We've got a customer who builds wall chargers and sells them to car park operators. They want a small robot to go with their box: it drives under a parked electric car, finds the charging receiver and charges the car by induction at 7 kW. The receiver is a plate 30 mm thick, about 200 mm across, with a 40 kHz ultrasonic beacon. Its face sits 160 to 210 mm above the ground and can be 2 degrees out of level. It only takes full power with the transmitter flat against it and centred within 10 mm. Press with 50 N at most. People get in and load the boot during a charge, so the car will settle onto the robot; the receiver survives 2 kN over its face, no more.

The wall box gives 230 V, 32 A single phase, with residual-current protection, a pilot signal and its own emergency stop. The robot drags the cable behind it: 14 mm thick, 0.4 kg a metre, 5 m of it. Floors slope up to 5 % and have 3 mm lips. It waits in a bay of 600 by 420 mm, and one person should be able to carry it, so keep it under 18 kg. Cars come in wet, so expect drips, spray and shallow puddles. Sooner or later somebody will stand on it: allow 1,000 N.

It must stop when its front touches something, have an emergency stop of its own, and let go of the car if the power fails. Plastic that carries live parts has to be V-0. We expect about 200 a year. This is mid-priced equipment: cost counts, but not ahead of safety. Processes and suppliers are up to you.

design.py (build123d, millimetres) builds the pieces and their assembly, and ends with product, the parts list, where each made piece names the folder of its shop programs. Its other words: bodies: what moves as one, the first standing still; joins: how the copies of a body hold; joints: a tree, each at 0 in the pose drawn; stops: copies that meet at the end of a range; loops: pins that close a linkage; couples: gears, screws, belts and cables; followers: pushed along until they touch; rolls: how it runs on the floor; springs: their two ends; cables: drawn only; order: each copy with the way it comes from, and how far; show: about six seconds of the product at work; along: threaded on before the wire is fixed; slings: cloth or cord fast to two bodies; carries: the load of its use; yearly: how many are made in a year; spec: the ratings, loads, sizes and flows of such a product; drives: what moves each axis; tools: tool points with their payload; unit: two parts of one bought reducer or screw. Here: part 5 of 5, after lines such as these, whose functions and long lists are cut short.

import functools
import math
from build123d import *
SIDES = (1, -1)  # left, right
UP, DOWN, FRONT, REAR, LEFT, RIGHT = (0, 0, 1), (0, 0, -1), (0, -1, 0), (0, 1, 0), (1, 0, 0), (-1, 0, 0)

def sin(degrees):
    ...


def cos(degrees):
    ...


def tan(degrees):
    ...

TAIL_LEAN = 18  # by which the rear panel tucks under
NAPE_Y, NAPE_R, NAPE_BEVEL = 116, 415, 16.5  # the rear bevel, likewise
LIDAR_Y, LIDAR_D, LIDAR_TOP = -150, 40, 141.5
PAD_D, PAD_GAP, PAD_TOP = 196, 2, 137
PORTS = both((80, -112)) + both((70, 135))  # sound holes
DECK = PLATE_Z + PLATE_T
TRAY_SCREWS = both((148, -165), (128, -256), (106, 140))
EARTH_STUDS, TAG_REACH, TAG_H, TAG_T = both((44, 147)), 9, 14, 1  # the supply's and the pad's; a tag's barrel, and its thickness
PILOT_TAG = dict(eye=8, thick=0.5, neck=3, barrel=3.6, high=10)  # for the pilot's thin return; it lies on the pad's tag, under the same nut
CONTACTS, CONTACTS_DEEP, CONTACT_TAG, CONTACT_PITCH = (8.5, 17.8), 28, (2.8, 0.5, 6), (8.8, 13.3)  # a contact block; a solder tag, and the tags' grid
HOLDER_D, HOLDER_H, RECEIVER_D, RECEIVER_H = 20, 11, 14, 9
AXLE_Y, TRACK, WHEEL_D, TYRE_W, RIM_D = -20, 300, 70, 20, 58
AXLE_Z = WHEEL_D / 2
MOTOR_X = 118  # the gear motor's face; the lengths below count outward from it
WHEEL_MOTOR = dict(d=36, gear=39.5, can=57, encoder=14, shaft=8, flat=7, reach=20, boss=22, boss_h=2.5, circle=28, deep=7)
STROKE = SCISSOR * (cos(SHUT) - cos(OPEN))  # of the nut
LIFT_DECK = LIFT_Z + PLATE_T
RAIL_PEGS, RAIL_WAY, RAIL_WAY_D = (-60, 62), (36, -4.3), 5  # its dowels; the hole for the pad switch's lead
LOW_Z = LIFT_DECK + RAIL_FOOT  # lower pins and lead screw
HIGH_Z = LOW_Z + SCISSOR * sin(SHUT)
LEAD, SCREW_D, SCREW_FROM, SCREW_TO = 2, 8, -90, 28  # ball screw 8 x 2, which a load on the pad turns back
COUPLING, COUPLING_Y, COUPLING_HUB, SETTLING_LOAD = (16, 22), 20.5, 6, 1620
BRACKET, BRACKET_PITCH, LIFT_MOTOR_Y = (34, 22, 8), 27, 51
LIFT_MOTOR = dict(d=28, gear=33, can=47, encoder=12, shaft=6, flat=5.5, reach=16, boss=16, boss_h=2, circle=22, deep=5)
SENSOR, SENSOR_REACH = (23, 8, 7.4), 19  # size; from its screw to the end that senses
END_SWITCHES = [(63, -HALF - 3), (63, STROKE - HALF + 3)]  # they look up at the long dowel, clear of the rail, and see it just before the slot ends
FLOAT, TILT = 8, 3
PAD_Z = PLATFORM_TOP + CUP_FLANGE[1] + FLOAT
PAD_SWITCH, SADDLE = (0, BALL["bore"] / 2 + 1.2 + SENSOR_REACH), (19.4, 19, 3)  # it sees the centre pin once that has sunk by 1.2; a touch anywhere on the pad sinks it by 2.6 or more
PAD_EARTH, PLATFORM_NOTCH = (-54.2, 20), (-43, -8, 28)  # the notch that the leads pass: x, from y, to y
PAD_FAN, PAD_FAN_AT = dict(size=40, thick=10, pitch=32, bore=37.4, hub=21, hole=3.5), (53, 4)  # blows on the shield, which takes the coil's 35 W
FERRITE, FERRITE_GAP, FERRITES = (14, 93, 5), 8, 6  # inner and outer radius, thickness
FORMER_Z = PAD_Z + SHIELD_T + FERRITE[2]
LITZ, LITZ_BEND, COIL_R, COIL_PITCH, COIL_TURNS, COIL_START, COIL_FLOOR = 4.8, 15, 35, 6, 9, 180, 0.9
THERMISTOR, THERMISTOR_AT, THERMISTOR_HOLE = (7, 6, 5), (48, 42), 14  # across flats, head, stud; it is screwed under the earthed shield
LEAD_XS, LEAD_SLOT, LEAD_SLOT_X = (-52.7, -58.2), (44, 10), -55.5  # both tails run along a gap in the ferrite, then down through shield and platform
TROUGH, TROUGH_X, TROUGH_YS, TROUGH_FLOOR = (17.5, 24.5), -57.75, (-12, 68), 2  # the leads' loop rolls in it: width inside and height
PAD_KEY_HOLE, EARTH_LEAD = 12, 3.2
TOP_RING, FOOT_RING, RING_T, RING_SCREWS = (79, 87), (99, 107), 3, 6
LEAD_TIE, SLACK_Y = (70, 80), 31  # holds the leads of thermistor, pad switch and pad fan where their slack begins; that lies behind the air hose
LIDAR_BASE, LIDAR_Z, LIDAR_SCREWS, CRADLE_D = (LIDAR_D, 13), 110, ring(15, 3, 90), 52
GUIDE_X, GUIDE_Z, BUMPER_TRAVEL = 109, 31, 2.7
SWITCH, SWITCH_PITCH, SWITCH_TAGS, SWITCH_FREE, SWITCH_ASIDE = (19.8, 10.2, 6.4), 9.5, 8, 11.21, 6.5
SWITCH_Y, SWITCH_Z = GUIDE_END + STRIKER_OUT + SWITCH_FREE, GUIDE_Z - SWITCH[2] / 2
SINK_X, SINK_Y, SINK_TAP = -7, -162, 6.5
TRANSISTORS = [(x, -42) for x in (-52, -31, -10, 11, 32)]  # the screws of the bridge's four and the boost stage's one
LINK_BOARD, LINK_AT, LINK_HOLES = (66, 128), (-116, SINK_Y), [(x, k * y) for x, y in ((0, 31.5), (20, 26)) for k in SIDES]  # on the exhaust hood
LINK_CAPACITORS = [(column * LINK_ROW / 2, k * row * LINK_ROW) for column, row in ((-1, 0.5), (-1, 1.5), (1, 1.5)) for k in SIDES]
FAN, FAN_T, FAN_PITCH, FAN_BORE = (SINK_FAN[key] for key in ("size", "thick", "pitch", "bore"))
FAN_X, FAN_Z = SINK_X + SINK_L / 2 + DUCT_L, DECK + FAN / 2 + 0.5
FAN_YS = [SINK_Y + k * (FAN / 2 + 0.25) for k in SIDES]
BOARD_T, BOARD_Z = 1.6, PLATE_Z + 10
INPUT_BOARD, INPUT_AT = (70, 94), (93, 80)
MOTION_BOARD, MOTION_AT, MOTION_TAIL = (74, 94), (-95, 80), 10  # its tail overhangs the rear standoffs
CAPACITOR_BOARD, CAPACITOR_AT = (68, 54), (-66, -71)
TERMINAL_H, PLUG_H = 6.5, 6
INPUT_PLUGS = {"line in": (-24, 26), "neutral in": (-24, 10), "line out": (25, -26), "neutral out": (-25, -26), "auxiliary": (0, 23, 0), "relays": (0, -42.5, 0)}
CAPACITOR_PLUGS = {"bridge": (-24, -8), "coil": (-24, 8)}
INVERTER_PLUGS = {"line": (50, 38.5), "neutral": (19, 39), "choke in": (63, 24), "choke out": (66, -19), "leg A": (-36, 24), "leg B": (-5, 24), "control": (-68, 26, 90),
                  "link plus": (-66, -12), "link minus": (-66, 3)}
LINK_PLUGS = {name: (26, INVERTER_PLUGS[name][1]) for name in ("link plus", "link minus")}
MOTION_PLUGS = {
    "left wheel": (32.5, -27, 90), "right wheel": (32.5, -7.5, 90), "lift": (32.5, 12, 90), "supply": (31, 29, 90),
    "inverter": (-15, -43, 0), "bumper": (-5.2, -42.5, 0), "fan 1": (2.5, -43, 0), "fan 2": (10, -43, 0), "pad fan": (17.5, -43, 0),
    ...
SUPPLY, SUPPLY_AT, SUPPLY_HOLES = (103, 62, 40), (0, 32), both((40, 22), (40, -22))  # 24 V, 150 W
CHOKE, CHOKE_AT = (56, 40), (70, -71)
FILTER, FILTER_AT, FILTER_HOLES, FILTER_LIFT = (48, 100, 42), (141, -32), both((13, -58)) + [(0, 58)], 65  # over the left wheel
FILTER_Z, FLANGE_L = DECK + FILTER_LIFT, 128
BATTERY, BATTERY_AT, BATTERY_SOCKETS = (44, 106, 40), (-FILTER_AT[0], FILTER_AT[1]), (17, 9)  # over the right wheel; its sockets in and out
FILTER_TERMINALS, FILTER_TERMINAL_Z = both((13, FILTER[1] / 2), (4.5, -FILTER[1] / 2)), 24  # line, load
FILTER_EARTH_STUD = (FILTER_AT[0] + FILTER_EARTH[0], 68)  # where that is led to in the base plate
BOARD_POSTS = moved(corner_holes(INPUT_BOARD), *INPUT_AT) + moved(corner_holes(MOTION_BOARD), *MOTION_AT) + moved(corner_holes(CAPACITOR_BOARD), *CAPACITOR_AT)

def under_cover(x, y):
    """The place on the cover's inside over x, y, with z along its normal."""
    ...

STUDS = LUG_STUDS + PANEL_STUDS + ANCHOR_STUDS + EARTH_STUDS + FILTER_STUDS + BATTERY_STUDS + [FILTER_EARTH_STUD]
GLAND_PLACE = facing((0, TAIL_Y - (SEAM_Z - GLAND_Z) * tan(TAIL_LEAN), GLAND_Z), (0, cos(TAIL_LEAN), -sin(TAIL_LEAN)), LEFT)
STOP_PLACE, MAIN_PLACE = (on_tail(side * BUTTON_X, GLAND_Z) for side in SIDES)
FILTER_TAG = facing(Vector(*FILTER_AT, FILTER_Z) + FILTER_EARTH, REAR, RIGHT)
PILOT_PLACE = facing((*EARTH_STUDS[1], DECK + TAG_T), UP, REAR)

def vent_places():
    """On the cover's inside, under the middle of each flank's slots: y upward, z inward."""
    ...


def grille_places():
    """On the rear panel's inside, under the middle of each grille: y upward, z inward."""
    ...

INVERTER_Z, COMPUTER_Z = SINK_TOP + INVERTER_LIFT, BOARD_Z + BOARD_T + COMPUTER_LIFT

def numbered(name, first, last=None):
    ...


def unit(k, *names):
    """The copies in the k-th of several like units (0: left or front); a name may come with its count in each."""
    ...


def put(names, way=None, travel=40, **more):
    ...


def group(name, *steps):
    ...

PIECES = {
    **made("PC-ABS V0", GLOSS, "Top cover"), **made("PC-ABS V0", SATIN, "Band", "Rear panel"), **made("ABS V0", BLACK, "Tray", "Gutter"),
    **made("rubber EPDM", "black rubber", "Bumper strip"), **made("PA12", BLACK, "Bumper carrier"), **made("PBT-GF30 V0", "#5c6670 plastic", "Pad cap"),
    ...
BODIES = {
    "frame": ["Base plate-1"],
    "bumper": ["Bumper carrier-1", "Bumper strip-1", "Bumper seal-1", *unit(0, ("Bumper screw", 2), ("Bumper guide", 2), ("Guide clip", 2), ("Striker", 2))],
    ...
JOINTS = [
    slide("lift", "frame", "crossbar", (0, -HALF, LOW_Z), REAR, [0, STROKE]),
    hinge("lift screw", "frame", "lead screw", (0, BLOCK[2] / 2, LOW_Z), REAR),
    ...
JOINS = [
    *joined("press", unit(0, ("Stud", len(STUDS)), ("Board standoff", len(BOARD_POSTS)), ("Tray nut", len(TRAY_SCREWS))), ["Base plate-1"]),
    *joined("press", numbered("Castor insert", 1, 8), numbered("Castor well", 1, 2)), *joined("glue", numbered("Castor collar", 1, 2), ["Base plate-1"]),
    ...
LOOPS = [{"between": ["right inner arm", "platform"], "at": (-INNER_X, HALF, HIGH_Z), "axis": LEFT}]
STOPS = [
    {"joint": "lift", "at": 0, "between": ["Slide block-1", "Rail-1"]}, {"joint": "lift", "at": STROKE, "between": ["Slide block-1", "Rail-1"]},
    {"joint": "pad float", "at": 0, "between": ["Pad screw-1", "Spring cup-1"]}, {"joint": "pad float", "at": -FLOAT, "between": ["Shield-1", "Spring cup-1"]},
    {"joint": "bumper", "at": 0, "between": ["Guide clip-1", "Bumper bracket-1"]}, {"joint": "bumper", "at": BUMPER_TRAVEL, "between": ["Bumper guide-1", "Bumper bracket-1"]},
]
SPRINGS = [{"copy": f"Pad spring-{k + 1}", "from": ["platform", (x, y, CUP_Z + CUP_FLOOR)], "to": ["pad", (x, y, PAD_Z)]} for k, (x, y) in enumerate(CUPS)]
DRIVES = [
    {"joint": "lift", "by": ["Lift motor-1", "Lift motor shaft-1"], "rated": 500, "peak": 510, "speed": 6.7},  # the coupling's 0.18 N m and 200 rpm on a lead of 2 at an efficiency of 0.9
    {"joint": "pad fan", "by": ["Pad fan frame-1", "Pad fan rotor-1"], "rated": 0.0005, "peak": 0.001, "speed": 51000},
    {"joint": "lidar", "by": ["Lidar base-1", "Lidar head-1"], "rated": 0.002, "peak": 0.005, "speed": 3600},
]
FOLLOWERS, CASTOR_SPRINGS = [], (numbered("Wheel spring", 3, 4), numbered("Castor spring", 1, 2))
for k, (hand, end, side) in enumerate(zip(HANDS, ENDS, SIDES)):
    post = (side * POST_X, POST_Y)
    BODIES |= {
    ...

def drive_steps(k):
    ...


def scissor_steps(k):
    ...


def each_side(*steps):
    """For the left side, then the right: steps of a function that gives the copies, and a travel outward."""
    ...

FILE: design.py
def button_steps(name, knob, place):
    out, inward = (tuple(Plane(place).z_dir * way) for way in SIDES)
    return [put(unit(0, f"{name} body", f"{name} {knob}"), out, 15), put(f"{name} nut-1", inward, 12)]


RECEIVER_WAYS = [(0, sin(4), -cos(4))] * 2 + [(-side * 0.05, -sin(NAPE_BEVEL), -cos(NAPE_BEVEL)) for side in SIDES]
VENT_WAYS = [tuple(Plane(place).z_dir) for place in vent_places()]
ORDER = [
    group("pad", put("Shield-1"), put("Pad pin-1", DOWN, 12), put("Lead sleeve-1", DOWN, 10), put(unit(0, ("Ferrite", FERRITES - 1), "Notched ferrite"), UP, 15), put("Coil former-1", UP, 15),
          put("Coil-1", in_place="wound"), put("Potting-1", in_place="poured"), put("Pad cap-1", UP, 25), put(["Earth tag-3", "Thermistor-1"], DOWN, 10), put("Earth screw-1", DOWN, 20),
          put("Bellows-1", DOWN, 25), put("Top ring-1", DOWN, 35), put(numbered("Top ring screw", 1, RING_SCREWS), DOWN, 40)),
    *drive_steps(0), *drive_steps(1), *scissor_steps(0), *scissor_steps(1),
    *[group(f"rail {k}", put(unit(k, "Rail")), put(unit(k, ("Rail dowel", 2)), way, 6)) for k, way in enumerate((DOWN, DOWN, UP, UP))],
    group("platform", put("Platform-1"), put(unit(0, "Ball bearing outer", "Ball bearing inner"), UP, 12), put(numbered("Spring cup", 1, 3), UP, 15), put(numbered("Cup clip", 1, 3), DOWN, 10),
          put("@rail 2", DOWN, 10), put("Rail grommet-1", RIGHT, 12), put("Platform grommet-1", DOWN, 10), put("@rail 3", DOWN, 10), put(unit(1, ("Rail screw", 4)), UP, 15), put("Switch saddle-1", DOWN, 22), put("Pad switch-1", DOWN, 20), put("Pad switch screw-1", DOWN, 20),
          *each_side((lambda k: unit(k + 2, "Slide block"), 12)), put(unit(0, "Pad fan frame", "Pad fan rotor"), DOWN, 15), put("Fan funnel-1", DOWN, 15), put(numbered("Pad fan screw", 1, 2), DOWN, 25),
          put("Air hose-1", DOWN, 10)),
    group("screw bearing", put("Bearing block-1"), put(unit(0, "Screw bearing outer", "Screw bearing inner"), FRONT, 10), put("Rest pad-1", UP, 8)),
    group("lift motor", put(unit(0, "Lift motor", "Lift motor shaft")), put("Motor bracket-1", FRONT, 20), put(numbered("Lift motor screw", 1, 4), FRONT, 15), put("Rest pad-2", UP, 8)),
    group("lift plate", put("Lift plate-1"), put(numbered("Lift post", 1, 4), DOWN, 10), put(numbered("Lift post screw", 1, 4), UP, 15), put(numbered("Gutter standoff", 1, 4), UP, 10),
          put(unit(0, ("End switch", 2), "Lead trough"), UP, 10), put(numbered("End switch screw", 1, 2), UP, 15), put("Trough screw-1", DOWN, 15)),
    group("gutter", put("Gutter-1"), put("Gasket-1", UP, 10), put("Drain hose-1", DOWN, 15), put("Hose clip-1", DOWN, 80), put("Lead tie-1", DOWN, 10)),
    group("lift", put("Crossbar-1"), put("Front rest pad-1", UP, 8), put("Switch dowel-1", LEFT, 12), put("Crossbar dowel-1", RIGHT, 12), put(unit(0, "Lead screw", "Lead nut"), FRONT, 115), put(numbered("Lead nut screw", 1, 4), FRONT, 14),
          put("@screw bearing", REAR, 32), put("Screw spacer-1", REAR, 25), put(unit(1, "Screw bearing outer", "Screw bearing inner"), REAR, 25), put("Screw shim-1", REAR, 20), put("Screw lock nut-1", REAR, 20), put("Coupling-1", REAR, 12),
          *each_side((lambda k: f"@scissor {k}", 40), (lambda k: unit(k, "Slide block"), 35), (lambda k: unit(k + 2, "Thrust washer"), 10), (lambda k: f"@rail {k}", 25), (lambda k: unit(k, "Foot pin"), 22)),
          put(unit(1, ("Pin clip", 2)), REAR, 20), put("@platform", UP, 35), put(unit(2, ("Thrust washer", 2)), REAR, 20), put("Top pin-1", LEFT, 55), put("Slider pin-1", LEFT, 65), put(numbered("Pin clip", 5, 6), REAR, 15), put(numbered("Pin clip", 7, 8), FRONT, 15),
          put("@lift plate", DOWN, 30), put(unit(0, ("Rail screw", 4), ("Block screw", 2)), DOWN, 15), put("@gutter", UP, 60),
          put(numbered("Pad spring", 1, 3), UP, 25), put("@pad", UP, 50), put(numbered("Pad screw", 1, 3), DOWN, 75), put("Foot ring-1", UP, 55), put(unit(0, ("Gutter screw", 4), ("Foot ring screw", 2)), UP, 60),
          put("@lift motor", REAR, 90), put(numbered("Block screw", 3, 4), DOWN, 15), put("Lead clamp-1", RIGHT, 60), put(numbered("Trough screw", 2, 3), DOWN, 15)),
    *[group(f"castor {k}", put(unit(k, "Castor well")), put(unit(k, ("Castor insert", 4)), DOWN, 35), put(unit(k, "Castor plate", "Castor fork", "Castor wheel"), DOWN, 30), put(unit(k, ("Castor screw", 4)), DOWN, 40)) for k in (0, 1)],
    *[group(f"guide {k}", put(unit(k, "Bumper bracket")), put(unit(k, ("Bracket insert", 2)), DOWN, 10), put(unit(k, "Bumper spring"), FRONT, 22), put(unit(k, "Bumper guide"), FRONT, 35), put(unit(k, "Guide clip"), UP, 15), put(unit(k, "Striker"), REAR, 10),
            put(unit(k, "Bumper switch", "Switch lever"), UP, 15), put(unit(k, ("Switch screw", 2)), UP, 16)) for k in (0, 1)],
    group("inverter board", put("Inverter board-1"), put("Current transformer-1", UP, 10)),
    group("link board", put("Link board-1"), put(numbered("Link capacitor", 1, len(LINK_CAPACITORS)), UP, 10)),
    group("fans", put("Fan duct-1"), *[put(unit(k, "Fan frame", "Fan rotor"), LEFT, 15) for k in (0, 1)], put(numbered("Fan screw", 1, 4), LEFT, 36)),
    group("hood", put("Exhaust hood-1"), put(numbered("Hood insert", 1, len(LINK_HOLES)), UP, 8)),
    group("inverter", put("Heat sink-1"), put(numbered("Sink dowel", 1, 2), DOWN, 8), put("Insulator-1", UP, 10), put(unit(0, ("Transistor", len(TRANSISTORS)), "Boost diode", "Rectifier"), UP, 15), put(numbered("Device screw", 1, 7), UP, 15),
          put(numbered("Inverter standoff", 1, 4), UP, 12), put("@inverter board", UP, 15), put("@fans", LEFT, 20), put("@hood", RIGHT, 20), put(numbered("Duct screw", 1, 4), UP, 25),
          put("@link board", UP, 15), put(numbered("Board screw", 13, 20), UP, 40)),
    group("motion board", put("Motion board-1"), put(numbered("Computer standoff", 1, 4), UP, 10), put(numbered("Computer screw", 1, 4), DOWN, 10)),
    *[group(f"grille {k}", put(unit(k, "Grille baffle")), put(unit(k, "Grille filter"), tuple(Plane(place).y_dir), 30)) for k, place in enumerate(grille_places())],
    group("rear panel", put("Rear panel-1"), put(numbered("Panel lug", 1, 2), FRONT, 20), put("@grille 0", FRONT, 25), put("@grille 1", FRONT, 25), put("Cable gland-1", (0, cos(TAIL_LEAN), -sin(TAIL_LEAN)), 20),
          *[put(name, (0, -cos(TAIL_LEAN), sin(TAIL_LEAN)), 15) for name in ("Cable anchor-1", "Gland nut-1")],
          *button_steps("Emergency stop", "head", STOP_PLACE), *button_steps("Main switch", "knob", MAIN_PLACE)),
    group("band", put("Band-1"), put(unit(0, ("Band lug", 6), ("Seam strap", 2)), DOWN, 45), put("@rear panel", REAR, 50), put("Seam seal-1", in_place="wound"), put("Tray seal-1", DOWN, 30)),
    *[group(f"well {k}", put(f"{hand} wheel well-1"), put(f"{hand} well seal-1", way, 15)) for k, (hand, way) in enumerate((("Left", LEFT), ("Right", RIGHT)))],
    group("mains filter", put("Mains filter-1"), put("Earth tag-5", REAR, 15), put("Stud nut-14", REAR, 15)),
    *[group(f"receiver {k}", put(unit(k, "Receiver holder")), put(unit(k, "Ultrasonic receiver"), way, 15)) for k, way in enumerate(RECEIVER_WAYS)],
    *[group(f"boss {k}", put(boss), put(unit(k, "Boss insert"), DOWN, 12)) for k, boss in enumerate(unit(0, ("Front boss", 2), ("Rear boss", 2)))],
    *[group(f"vent {k}", put(unit(k, "Vent baffle")), put(unit(k, "Vent filter"), tuple(-Vector(way)), 10)) for k, way in enumerate(VENT_WAYS)],
    group("cover", put("Top cover-1"), *[put(f"@vent {k}", way, 20) for k, way in enumerate(VENT_WAYS)], *[put(f"@{name} {k}", DOWN, 65) for name in ("receiver", "boss") for k in range(4)],
          put("Lidar cradle-1", DOWN, 60), put("Lidar seal-1", UP, 15), put(unit(0, "Lidar base", "Lidar head", "Lidar window"), UP, 35), put(numbered("Lidar screw", 1, 3), DOWN, 12)),
    group("bumper", put("Bumper carrier-1"), put("Bumper strip-1", FRONT, 20), put("Bumper seal-1", REAR, 25)),
    put("Base plate-1"), put(unit(0, ("Stud", len(STUDS)), ("Board standoff", len(BOARD_POSTS))), DOWN, 15), put(unit(0, ("Tray nut", len(TRAY_SCREWS)), ("Castor collar", 2), ("Earth tag", 2)), UP, 15),
    put(["Earth tag-4", "Pilot tag-1"], UP, 15), put(numbered("Stud nut", 11, 13), UP, 15), put("@castor 0", UP, 45), put("@castor 1", UP, 45), put([*CASTOR_SPRINGS[0], *CASTOR_SPRINGS[1]], UP, 30), put(unit(0, ("Castor post", 4), ("Spring post", 2), ("Rest post", 2)), UP, 55),
    put(unit(0, ("Castor post screw", 4), ("Spring post screw", 2), ("Rest post screw", 2)), DOWN, 12), put("@drive 0", UP, 60), put("@drive 1", UP, 60), put(numbered("Pivot block screw", 1, 4), DOWN, 15),
    put(numbered("Wheel spring", 1, 2), UP, 35), put(numbered("Spring cap", 1, 2), UP, 30), put(numbered("Spring cap screw", 1, 2), UP, 14),
    put(unit(0, ("Filter standoff", 6), "Input tub", "Capacitor tub"), UP, 50),
    *each_side((lambda k: f"@well {k}", 60), (lambda k: unit(k, "Housing seal"), 45), (lambda k: f"@wheel {k}", 45), (lambda k: unit(k, "Wheel washer"), 12), (lambda k: unit(k, "Wheel screw"), 15)),
    put(["Auxiliary supply-1", "Boost choke-1", "Input board-1", "Capacitor board-1"], UP, 50), put([*numbered("Supply screw", 1, 4), "Choke screw-1"], DOWN, 15),
    put("@guide 0", UP, 40), put("@guide 1", UP, 40), put(numbered("Bracket screw", 1, 4), DOWN, 15), put("@bumper", FRONT, 40), put(numbered("Bumper screw", 1, 2), FRONT, 20),
    put("@band", UP, 130), put(numbered("Stud nut", 3, 10), UP, 15),
    *[put(unit(k, "Stud nut"), path=[(0, 0, 15), (16 * side, 0, 0), (0, 0, 60)]) for k, side in enumerate(SIDES)],
    *[put(f"{name} contacts-1", tuple(-Plane(place).z_dir), 8) for name, place in (("Emergency stop", STOP_PLACE), ("Main switch", MAIN_PLACE))],
    put("@motion board", UP, 50), put(numbered("Board screw", 1, 12), UP, 40), put("Navigation computer-1", UP, 20), put(numbered("Computer screw", 5, 8), UP, 20),
    put("@inverter", UP, 80), put(numbered("Sink screw", 1, 4), DOWN, 15), put("@lift", UP, 100), put(numbered("Lift post screw", 5, 8), DOWN, 15),
    put("@mains filter", UP, 60), put("Buffer battery-1", UP, 60), put(numbered("Filter screw", 1, 6), UP, 12),
    put("@cover", UP, 130), put(numbered("Cover screw", 1, 4), DOWN, 15), put("Tray-1", DOWN, 45), put(numbered("Tray screw", 1, len(TRAY_SCREWS)), DOWN, 12),
]

# ---------------------------------------------------------------- Cables
# Rails
#   230 V 32 A   wall charger, which has the residual-current trip and closes only on the pilot's request > gland > input board (soldered 40 A fuse, varistor, a relay in each pole,
#                a third for the precharge) > mains filter > inverter board; cores of 6 mm2; earth on a stud of its own in the base plate, and from two more to the pad's shield and the filter's case
#   390 V 18 A   link: rectifier, boost choke and stage on the inverter board > full bridge, 85 kHz > capacitor board > coil of 26 uH, in litz wire of 8 mm2;
#                37 A, of which 20 carry the power and 31, a quarter period later, make the field. Four film capacitors beside the transistors take the 32 A of switching ripple;
#                the link board's six cans, behind a choke, take the 12.7 A of 100 Hz, 2.1 A each
#   24 V 6.3 A   auxiliary supply, from a 2 A fuse ahead of the relays > buffer battery > main switch, first pole > motion board, where it parts in two:
#                motors, fans and the mains relays' coils hang on the stop relay's contact; the rest on a transistor, which is on while the supply is good or the controller holds it.
#                With the wall off the battery lowers the pad, and the controller then lets go of all loads
#   5 V 2 A      converter on the motion board > computer > lidar;  3.3 V 0.2 A  regulator on the motion board > controller, encoders, receivers
#   15 V 0.13 A  module on the inverter board > its gate drivers and controller
# Loops that no firmware can bridge; the supply cable has three signal cores for them
#   stop         24 V from "stop" > emergency stop, first contact > the wall's emergency stop > "stop" > the stop relay's coil. When it opens, the motors lose their 24 V and brake
#                on a resistor, and the mains relays drop. The controller sees that, and moves nothing until it is started anew
#   pilot        wall > emergency stop, second contact > main switch, second pole > "pilot". The pilot's own voltage switches the request for power on, so that a robot with a flat
#                battery starts; the controller can only withdraw it. The return goes to the pad's earth stud, in a small terminal of its own
# Loads and inputs; the names are the motion board's plugs
#   wheel motors, 2.4 A at the peak, with encoders   a DRV8871 each     "left wheel", "right wheel", six cores; they brake by shorting their windings
#   lift motor, 1.1 A at the peak, with encoder      DRV8871            "lift", six cores; its shorted winding and gearbox hold the pad, and the coupling slips under a car that settles
#   fans, 0.17 A each and 0.06 A; relay coils, 0.07 A   low-side switches  "fan 1", "fan 2", "pad fan", "relays"; without 24 V the relays drop and the coil is dead
#   bumper switches, closed, in series               "bumper": an open loop turns both wheels' forward drive into braking, in hardware
#   pad switch, which gives 24 V while the pad is free   "pad switch": a touch or a broken lead reads as contact, and the pad rises 4 more at most, by the encoder, to 36 N
#   end switches, pad thermistor                     "low end", "high end", "thermistor"
#   current transformer in the coil's lead           the inverter's comparator, which stops the bridge at 60 A; before each charge the ring-down of a short pulse shows metal on the pad
#   ultrasonic receivers, inverter's optocouplers, computer   "receiver 1" to 4, "inverter", "computer"
# A cable of several cores is drawn as one, and the loops under the platform as they lie with the pad down; they pay out as it rises
POWER, MOTOR, SIGNAL, WIRE, BEND = 4.6, 3.2, 2.4, 1.4, 3.2  # diameters; bend radius in diameters


def cable(d, colour, *corners, to="frame", fast=1):
    """Straight runs between rounded corners, from the frame; its last points, so many as are fast, move with the body named in to."""
    points = [Vector(corner) for corner in corners]
    ways = [(b - a).normalized() for a, b in zip(points, points[1:])]
    through = [(points[0], ways[0])]
    for corner, before, after in zip(points[1:], ways, ways[1:]):
        cut = BEND * d * tan(before.get_angle(after) / 2)
        through += [(corner - before * cut, before), (corner + after * cut, after)]
    through.append((points[-1], ways[-1]))
    return {"d": d, "finish": f"{colour} plastic", "through": [[to if k >= len(through) - fast else "frame", tuple(point), tuple(way)] for k, (point, way) in enumerate(through)]}


def twin(*corners, **ends):
    """A red and a black lead side by side."""
    return [cable(WIRE, colour, *[Vector(corner) + Vector(shift, shift, shift) for corner in corners], **ends) for colour, shift in (("red", -0.6), ("black", 0.6))]


def rise(plugs, at, name, z, aside=0, board_z=BOARD_Z):
    """A plug's or terminal's top, and the corner over it."""
    x, y, *turn = plugs[name]
    return [(at[0] + x + aside, at[1] + y, height) for height in (board_z + BOARD_T + (PLUG_H if turn else TERMINAL_H), z)]


def into_pad(x, y, d, top, turn):
    """Along the trough's floor, round the loop that ends at y = turn, and up to the pad at x, y."""
    floor, knee = LIFT_DECK + TROUGH_FLOOR + d / 2, top - BEND * d - 0.05
    return [(x, turn, floor), (x, turn, knee), (x, y, knee), (x, y, top)]


def at_contact(place, pole, end, out=7):
    """The tip of a button's solder tag, and the corner behind it; pole 1 is the right block, end 1 the upper tag."""
    return [(place * Pos(pole * CONTACT_PITCH[0] / 2, end * CONTACT_PITCH[1] / 2, -CONTACTS_DEEP - CONTACT_TAG[2] - depth)).position for depth in (0, out)]


def to_tie(y, z):
    """Over the lift motor at y, and through the tie under the gutter at z."""
    return [(-55, y, 89), (LEAD_TIE[0], y, 89), (LEAD_TIE[0], LEAD_TIE[1] + 18, z)]


SOCKET_Z = FILTER_Z + FILTER_TERMINAL_Z
inlet, motion, bank = (functools.partial(rise, *board) for board in ((INPUT_PLUGS, INPUT_AT), (MOTION_PLUGS, MOTION_AT), (CAPACITOR_PLUGS, CAPACITOR_AT)))
bridge = functools.partial(rise, INVERTER_PLUGS, (SINK_X, SINK_Y), board_z=INVERTER_Z)
in_gland = lambda x, y, *depths: [(GLAND_PLACE * Pos(x, y, depth)).position for depth in depths]
in_receiver = lambda k, *depths: [(under_cover(*PORTS[k]) * Pos(0, 0, -HOLDER_H - 4 - depth)).position for depth in depths]
on_tag = lambda side, tag, z: [(side * GUIDE_X + SWITCH_ASIDE + tag * SWITCH_TAGS, SWITCH_Y + 7.5, height) for height in (z, GUIDE_Z + 1.6)]
on_earth = lambda k, z: [(EARTH_STUDS[k][0] - TAG_REACH, EARTH_STUDS[k][1], height) for height in (DECK + TAG_H, z)]
at_filter = lambda k, out, rise=0: (FILTER_AT[0] + FILTER_TERMINALS[k][0], FILTER_AT[1] + math.copysign(FILTER[1] / 2 + 10 + out, FILTER_TERMINALS[k][1]), SOCKET_Z + rise)
at_battery = lambda k, out, z=SOCKET_Z: (BATTERY_AT[0] + BATTERY_SOCKETS[k], BATTERY_AT[1] + BATTERY[1] / 2 + 4 + out, z)
at_stop, at_main = (functools.partial(at_contact, place) for place in (STOP_PLACE, MAIN_PLACE))
FILTER_LEAD, PILOT_LEAD = (FILTER_TAG * Pos(-TAG_REACH, 0, TAG_H)).position, (PILOT_PLACE * Pos(-TAG_REACH, 0, PILOT_TAG["high"])).position
LUG_Z, MOTOR_PLUG_X = INVERTER_Z + BOARD_T + TERMINAL_H + POWER / 2, MOTOR_X - WHEEL_MOTOR["gear"] - WHEEL_MOTOR["can"] - WHEEL_MOTOR["encoder"] / 2
MOTOR_PLUG_Y, LIFT_PLUG_Y = AXLE_Y - WHEEL_MOTOR["d"] / 2 + 2, LIFT_MOTOR_Y + LIFT_MOTOR["gear"] + LIFT_MOTOR["can"] + LIFT_MOTOR["encoder"] / 2
SENSOR_Z, SUPPLY_STEP = LIFT_DECK + SENSOR[2] / 2, (SUPPLY[0] / 2 - 5, SUPPLY_AT[1], DECK + SUPPLY[2] - 22)
SENSOR_BACK, WAY_Y, WAY_Z = SENSOR[0] - SENSOR_REACH, RAIL_WAY[0], HIGH_Z - RAIL_WAY[1]
LITZ_Z, TAIL_Z, EARTH_Z, EARTH_X = LIFT_DECK + TROUGH_FLOOR + LITZ / 2, FORMER_Z - FERRITE[2] / 2 - LITZ_BEND, LIFT_DECK + TROUGH_FLOOR + EARTH_LEAD / 2, PAD_EARTH[0] - TAG_REACH
CABLES = [
    # supply
    cable(14, "black", *in_gland(0, 0, -4, 158), (0, 370, 7.5)),
    cable(POWER, "brown", *in_gland(2.7, -1.5, -4, -24), (25, 150, 67), *inlet("line in", 67)[::-1]),
    cable(POWER, "blue", *in_gland(-2.7, -1.5, -4, -30), (23, 146.5, 73), *inlet("neutral in", 73)[::-1]),
    cable(POWER, "green", *in_gland(0, 3.2, -4, -30), *on_earth(0, 55)[::-1]),
    cable(EARTH_LEAD, "green", *on_earth(1, 40), (-78, 141, 68), (-88, 100, 68), (-88, 70, EARTH_Z), (-88, -61, EARTH_Z), (EARTH_X, -61, EARTH_Z), *into_pad(EARTH_X, PAD_EARTH[1], EARTH_LEAD, PAD_Z - TAG_H, 57), to="pad", fast=3),
    cable(POWER, "green", FILTER_LEAD, *[(FILTER_LEAD.X, FILTER_EARTH_STUD[1], z) for z in (FILTER_LEAD.Z, DECK + TAG_H)]),
    # stop loop and pilot
    cable(WIRE, "orange", *motion("stop", 35, 1), (-60, 136, 35), (-20, 141, 50), (40, 135, 47), *at_stop(1, -1)[::-1]),
    cable(WIRE, "orange", *at_stop(1, 1), (28, 144, 79), *in_gland(0, -5.4, -28, -4)),
    cable(WIRE, "orange", *motion("stop", 39, -1), (-60, 140, 39), (-28, 144, 52), *in_gland(-4.8, 3, -24, -4)),
    cable(WIRE, "violet", *in_gland(4.8, 3, -4, -22), (18, 154, 47), (47, 153, 45), (49, 135, 45), *at_stop(-1, -1)[::-1]),
    cable(WIRE, "violet", *at_stop(-1, 1), (49, 142, 84), (20, 152, 84), (-20, 152, 84), (-40, 142, 84), *at_main(-1, 1)[::-1]),
    cable(WIRE, "violet", *at_main(-1, -1), (-44, 127, 54), (-70, 127, 44), *motion("pilot", 44, 1)[::-1]),
    cable(WIRE, "black", *motion("pilot", 34, -1), (-92, 141, 34), (PILOT_LEAD.X, PILOT_LEAD.Y, 31), PILOT_LEAD),
    # power path
    cable(POWER, "brown", *inlet("line out", SOCKET_Z), at_filter(1, 0)),
    cable(POWER, "blue", *inlet("neutral out", 72), (122, 68, 72), at_filter(0, 42), at_filter(0, 0)),
    cable(POWER, "brown", at_filter(3, 0), at_filter(3, 17), *bridge("line", SOCKET_Z)[::-1]),
    cable(POWER, "blue", at_filter(2, 0), at_filter(2, 24, 5.5), *bridge("neutral", SOCKET_Z + 5.5)[::-1]),
    cable(POWER, "red", (74, -86, DECK + CHOKE[1]), (74, -86, LUG_Z), bridge("choke in", LUG_Z)[1]),
    cable(POWER, "red", (88, -84, DECK + CHOKE[1]), (88, -84, 80), (71, -130, 80), (71, -175, LUG_Z), bridge("choke out", LUG_Z)[1]),
    *[cable(POWER, colour, bridge(name, LUG_Z)[1], rise(LINK_PLUGS, LINK_AT, name, LUG_Z)[1]) for name, colour in (("link plus", "red"), ("link minus", "black"))],
    cable(LITZ, "orange", *bridge("leg A", 92), *bank("bridge", 92)[::-1]),
    cable(LITZ, "orange", bank("coil", 0)[0], (-93, -65, LITZ_Z), (LEAD_XS[1], -67, LITZ_Z), *into_pad(LEAD_XS[1], 0, LITZ, TAIL_Z, 63), to="pad", fast=3),
    cable(LITZ, "orange", bridge("leg B", LUG_Z)[1], (-19, -101, LUG_Z), (-67, -101, LUG_Z), (LEAD_XS[0], -60, LITZ_Z), *into_pad(LEAD_XS[0], 0, LITZ, TAIL_Z, 63), to="pad", fast=3),
    # 24 V and 5 V
    cable(MOTOR, "black", *inlet("auxiliary", 50), (88, 38, 50), (*SUPPLY_STEP[:2], 50), SUPPLY_STEP),
    cable(MOTOR, "red", (-SUPPLY_STEP[0], *SUPPLY_STEP[1:]), (-SUPPLY_STEP[0], SUPPLY_STEP[1], 52), (-80, 30, 52), (-80, 30, 73), at_battery(1, 13, 73), at_battery(1, 13), at_battery(1, 0)),
    cable(MOTOR, "red", at_battery(0, 0), at_battery(0, 20), at_battery(0, 20, 79), (-50, 116, 74), *at_main(1, 1)[::-1]),
    cable(MOTOR, "red", *at_main(1, -1, 8), *motion("supply", 63)[::-1]),
    cable(SIGNAL, "grey", *motion("computer", 39), (-109, 139, 39), (-113, 138, 57), (-113, 123.5, 57)),
    cable(MOTOR, "grey", (-95, 123.5, 57), (-95, 137, 57), (-131.5, 127, 104), (-131.5, 80, 122), (-131.5, -120, 122), (-120, -192, 114), (0, -192, LIDAR_Z + 6), (0, LIDAR_Y - 17, LIDAR_Z + 6)),
    # motors and fans
    cable(MOTOR, "black", *motion("left wheel", 43), (-66, 12, 43), (-77, -6, 57.5), (-77, -38, 57.5), (-58, -51, 48), (MOTOR_PLUG_X, -54, AXLE_Z), (MOTOR_PLUG_X, MOTOR_PLUG_Y, AXLE_Z), to="left swing arm"),
    cable(MOTOR, "black", *motion("right wheel", 48), (-62.5, 28, 48), (-73, 7, 48), (-81, -8, 57.5), (-81, -46, 55), (-50, -48, 38), (-MOTOR_PLUG_X, -49, AXLE_Z), (-MOTOR_PLUG_X, MOTOR_PLUG_Y, AXLE_Z), to="right swing arm"),
    cable(MOTOR, "black", *motion("lift", 46), (-52, 120, 46), (-34, LIFT_PLUG_Y - 8, 48), (-34, LIFT_PLUG_Y, LOW_Z), (-12, LIFT_PLUG_Y, LOW_Z)),
    *twin(*motion("fan 2", 41), (-90, 5, 57), (-97, -55, 59), (-97, -96.5, 63), (72, -96.5, 63), (108, -96, 79), (108, -170, 85), (108, -170, FAN_Z + FAN / 2)),
    *twin(*motion("fan 1", 41), (-94, 5, 57), (-100, -55, 59), (-100, -100, 63), (56, -100, 63), (66, -96, 57), (112, -92, 66.5), (112, FAN_YS[0] + FAN / 2, 70)),
    *twin(motion("pad fan", 0)[0], (-75, 34.5, 46), (-75, 36, 70), (-72, 108, 82), *to_tie(117.5, 82.5), (LEAD_TIE[0], SLACK_Y, 82.5), (60, SLACK_Y, 83), (60, 54, 83),
          (44, 72, 84), (44, 72, 93), (62, 50, 93), (62, 34, 98), (62, PAD_FAN_AT[1] + PAD_FAN["size"] / 2 + 0.6, 98), to="platform", fast=3),
    # switches, sensors and control
    cable(SIGNAL, "grey", *motion("relays", 39), (-68, 134, 40), (-45, 134, 53), (20, 131, 54), (90, 130, 55), *inlet("relays", 55)[::-1]),
    cable(SIGNAL, "grey", *motion("inverter", 41), (-114.5, 24, 48), (-114.5, 2, 58), (-114.5, -88, 64), (-77, -94, 80), *bridge("control", 84)[::-1]),
    cable(WIRE, "yellow", *motion("bumper", 41, -1), (-101, 5, 57), (-106, -96, 56), (-140, -98, 56), (-140, -228, 56), *on_tag(-1, -1, 54)),
    cable(WIRE, "yellow", *on_tag(-1, 1, 57)[::-1], *on_tag(1, -1, 57)),
    cable(WIRE, "yellow", *motion("bumper", 41, 1), (-99, 5, 57), (-104, -99, 56), (-137, -100, 56), (-137, -226, 60), *on_tag(1, 1, 60)),
    cable(SIGNAL, "white", *motion("receiver 1", 121), (-126, -90, 121), (-122, -120, 112), (55, -120, 113), *in_receiver(0, 12, 0)),
    cable(SIGNAL, "white", *motion("receiver 2", 125), (-121, 0, 125), (-121, -85, 123), (-84, -90, 107), *in_receiver(1, 9, 0)),
    cable(SIGNAL, "white", *motion("receiver 3", 96), (-95, 120, 96), *in_receiver(2, 14, 0)),
    cable(SIGNAL, "white", *motion("receiver 4", 90), (-98, 132, 92), (-15, 137, 92), (-15, 158, 92), *in_receiver(3, 20, 0)),

    cable(SIGNAL, "white", *motion("thermistor", 75), (-90, 112, 87), *to_tie(124.5, 76.5), (LEAD_TIE[0], SLACK_Y, 76.5), (44, SLACK_Y, 72), (44, 70, 70), (65, 58, 72),
          (65, THERMISTOR_AT[1], 75), (*THERMISTOR_AT, 75), (*THERMISTOR_AT, PAD_Z - THERMISTOR[1]), to="pad"),
    cable(SIGNAL, "grey", *motion("pad switch", 69), *to_tie(121, 79.5), (LEAD_TIE[0], SLACK_Y, 79.5), (54, SLACK_Y, 79.5), (54, 69, 79.5), (54, 69, WAY_Z),
          (54, WAY_Y, WAY_Z), (0, WAY_Y, WAY_Z), (0, PAD_SWITCH[1] + SENSOR_BACK, WAY_Z), to="platform", fast=4),
    cable(SIGNAL, "grey", *motion("low end", 69), (-55, 128, 89), (88, 128, 89), (88, 90, 80), (88, 30, 78), (88, -55, SENSOR_Z), (76, END_SWITCHES[0][1], SENSOR_Z), (END_SWITCHES[0][0] + SENSOR_BACK, END_SWITCHES[0][1], SENSOR_Z)),
    cable(SIGNAL, "grey", *motion("high end", 69), (-55, 131.5, 89), (92, 131.5, 89), (92, 90, 80), (92, 30, 78), (92, END_SWITCHES[1][1], 63), (END_SWITCHES[1][0] + SENSOR_BACK, END_SWITCHES[1][1], SENSOR_Z)),
]

product = {
    "name": "Under-car inductive charging robot",
    "yearly": 200,
    "pieces": PIECES, "bodies": BODIES, "joins": JOINS, "joints": JOINTS, "stops": STOPS, "loops": LOOPS, "followers": FOLLOWERS, "springs": SPRINGS, "drives": DRIVES,
    "couples": [{"follows": "lift screw", "drive": "lift", "ratio": -360 / LEAD, "between": ["Lead screw-1", "Lead nut-1"], "unit": True}],
    "slings": [["Bellows-1", "frame", "pad"], ["Air hose-1", "frame", "platform"]],
    "rolls": {"along": FRONT, "wheels": [["left wheel", "Tyre-1"], ["right wheel", "Tyre-2"], ["front castor wheel", "Castor wheel-1"], ["rear castor wheel", "Castor wheel-2"]]},
    "tools": [{"on": "Pad cap-1", "at": (0, 0, PAD_TOP), "payload_kg": 4}],  # it carries nothing, but presses the car's receiver with 23 to 43 N
    "carries": [{"on": ["Pad cap-1"], "newtons": 40}],
    "cables": CABLES,
    "order": ORDER,
    "show": [{"move": {"roll": 350, "lidar": 720}, "seconds": 1.8}, {"move": {"lift": STROKE, "lidar": 1440}, "seconds": 2}, {"move": {"pad float": -FLOAT / 2, "fan 1": 1440, "fan 2": 1440, "pad fan": 1440}, "seconds": 0.6},
             {"move": {"pad float": 0}, "seconds": 0.3}, {"move": {"lift": 0, "lidar": 2160}, "seconds": 1.4}, {"move": {"roll": 0, "lidar": 2880}, "seconds": 1.2}],
    "spec": {"grams": 15000, "size": [380, None, LIDAR_TOP], "volts": 230, "watts": 7000, "loads": [{"on": "Pad cap-1", "newtons": SETTLING_LOAD, "way": DOWN}]},  # the mass is an estimate
}
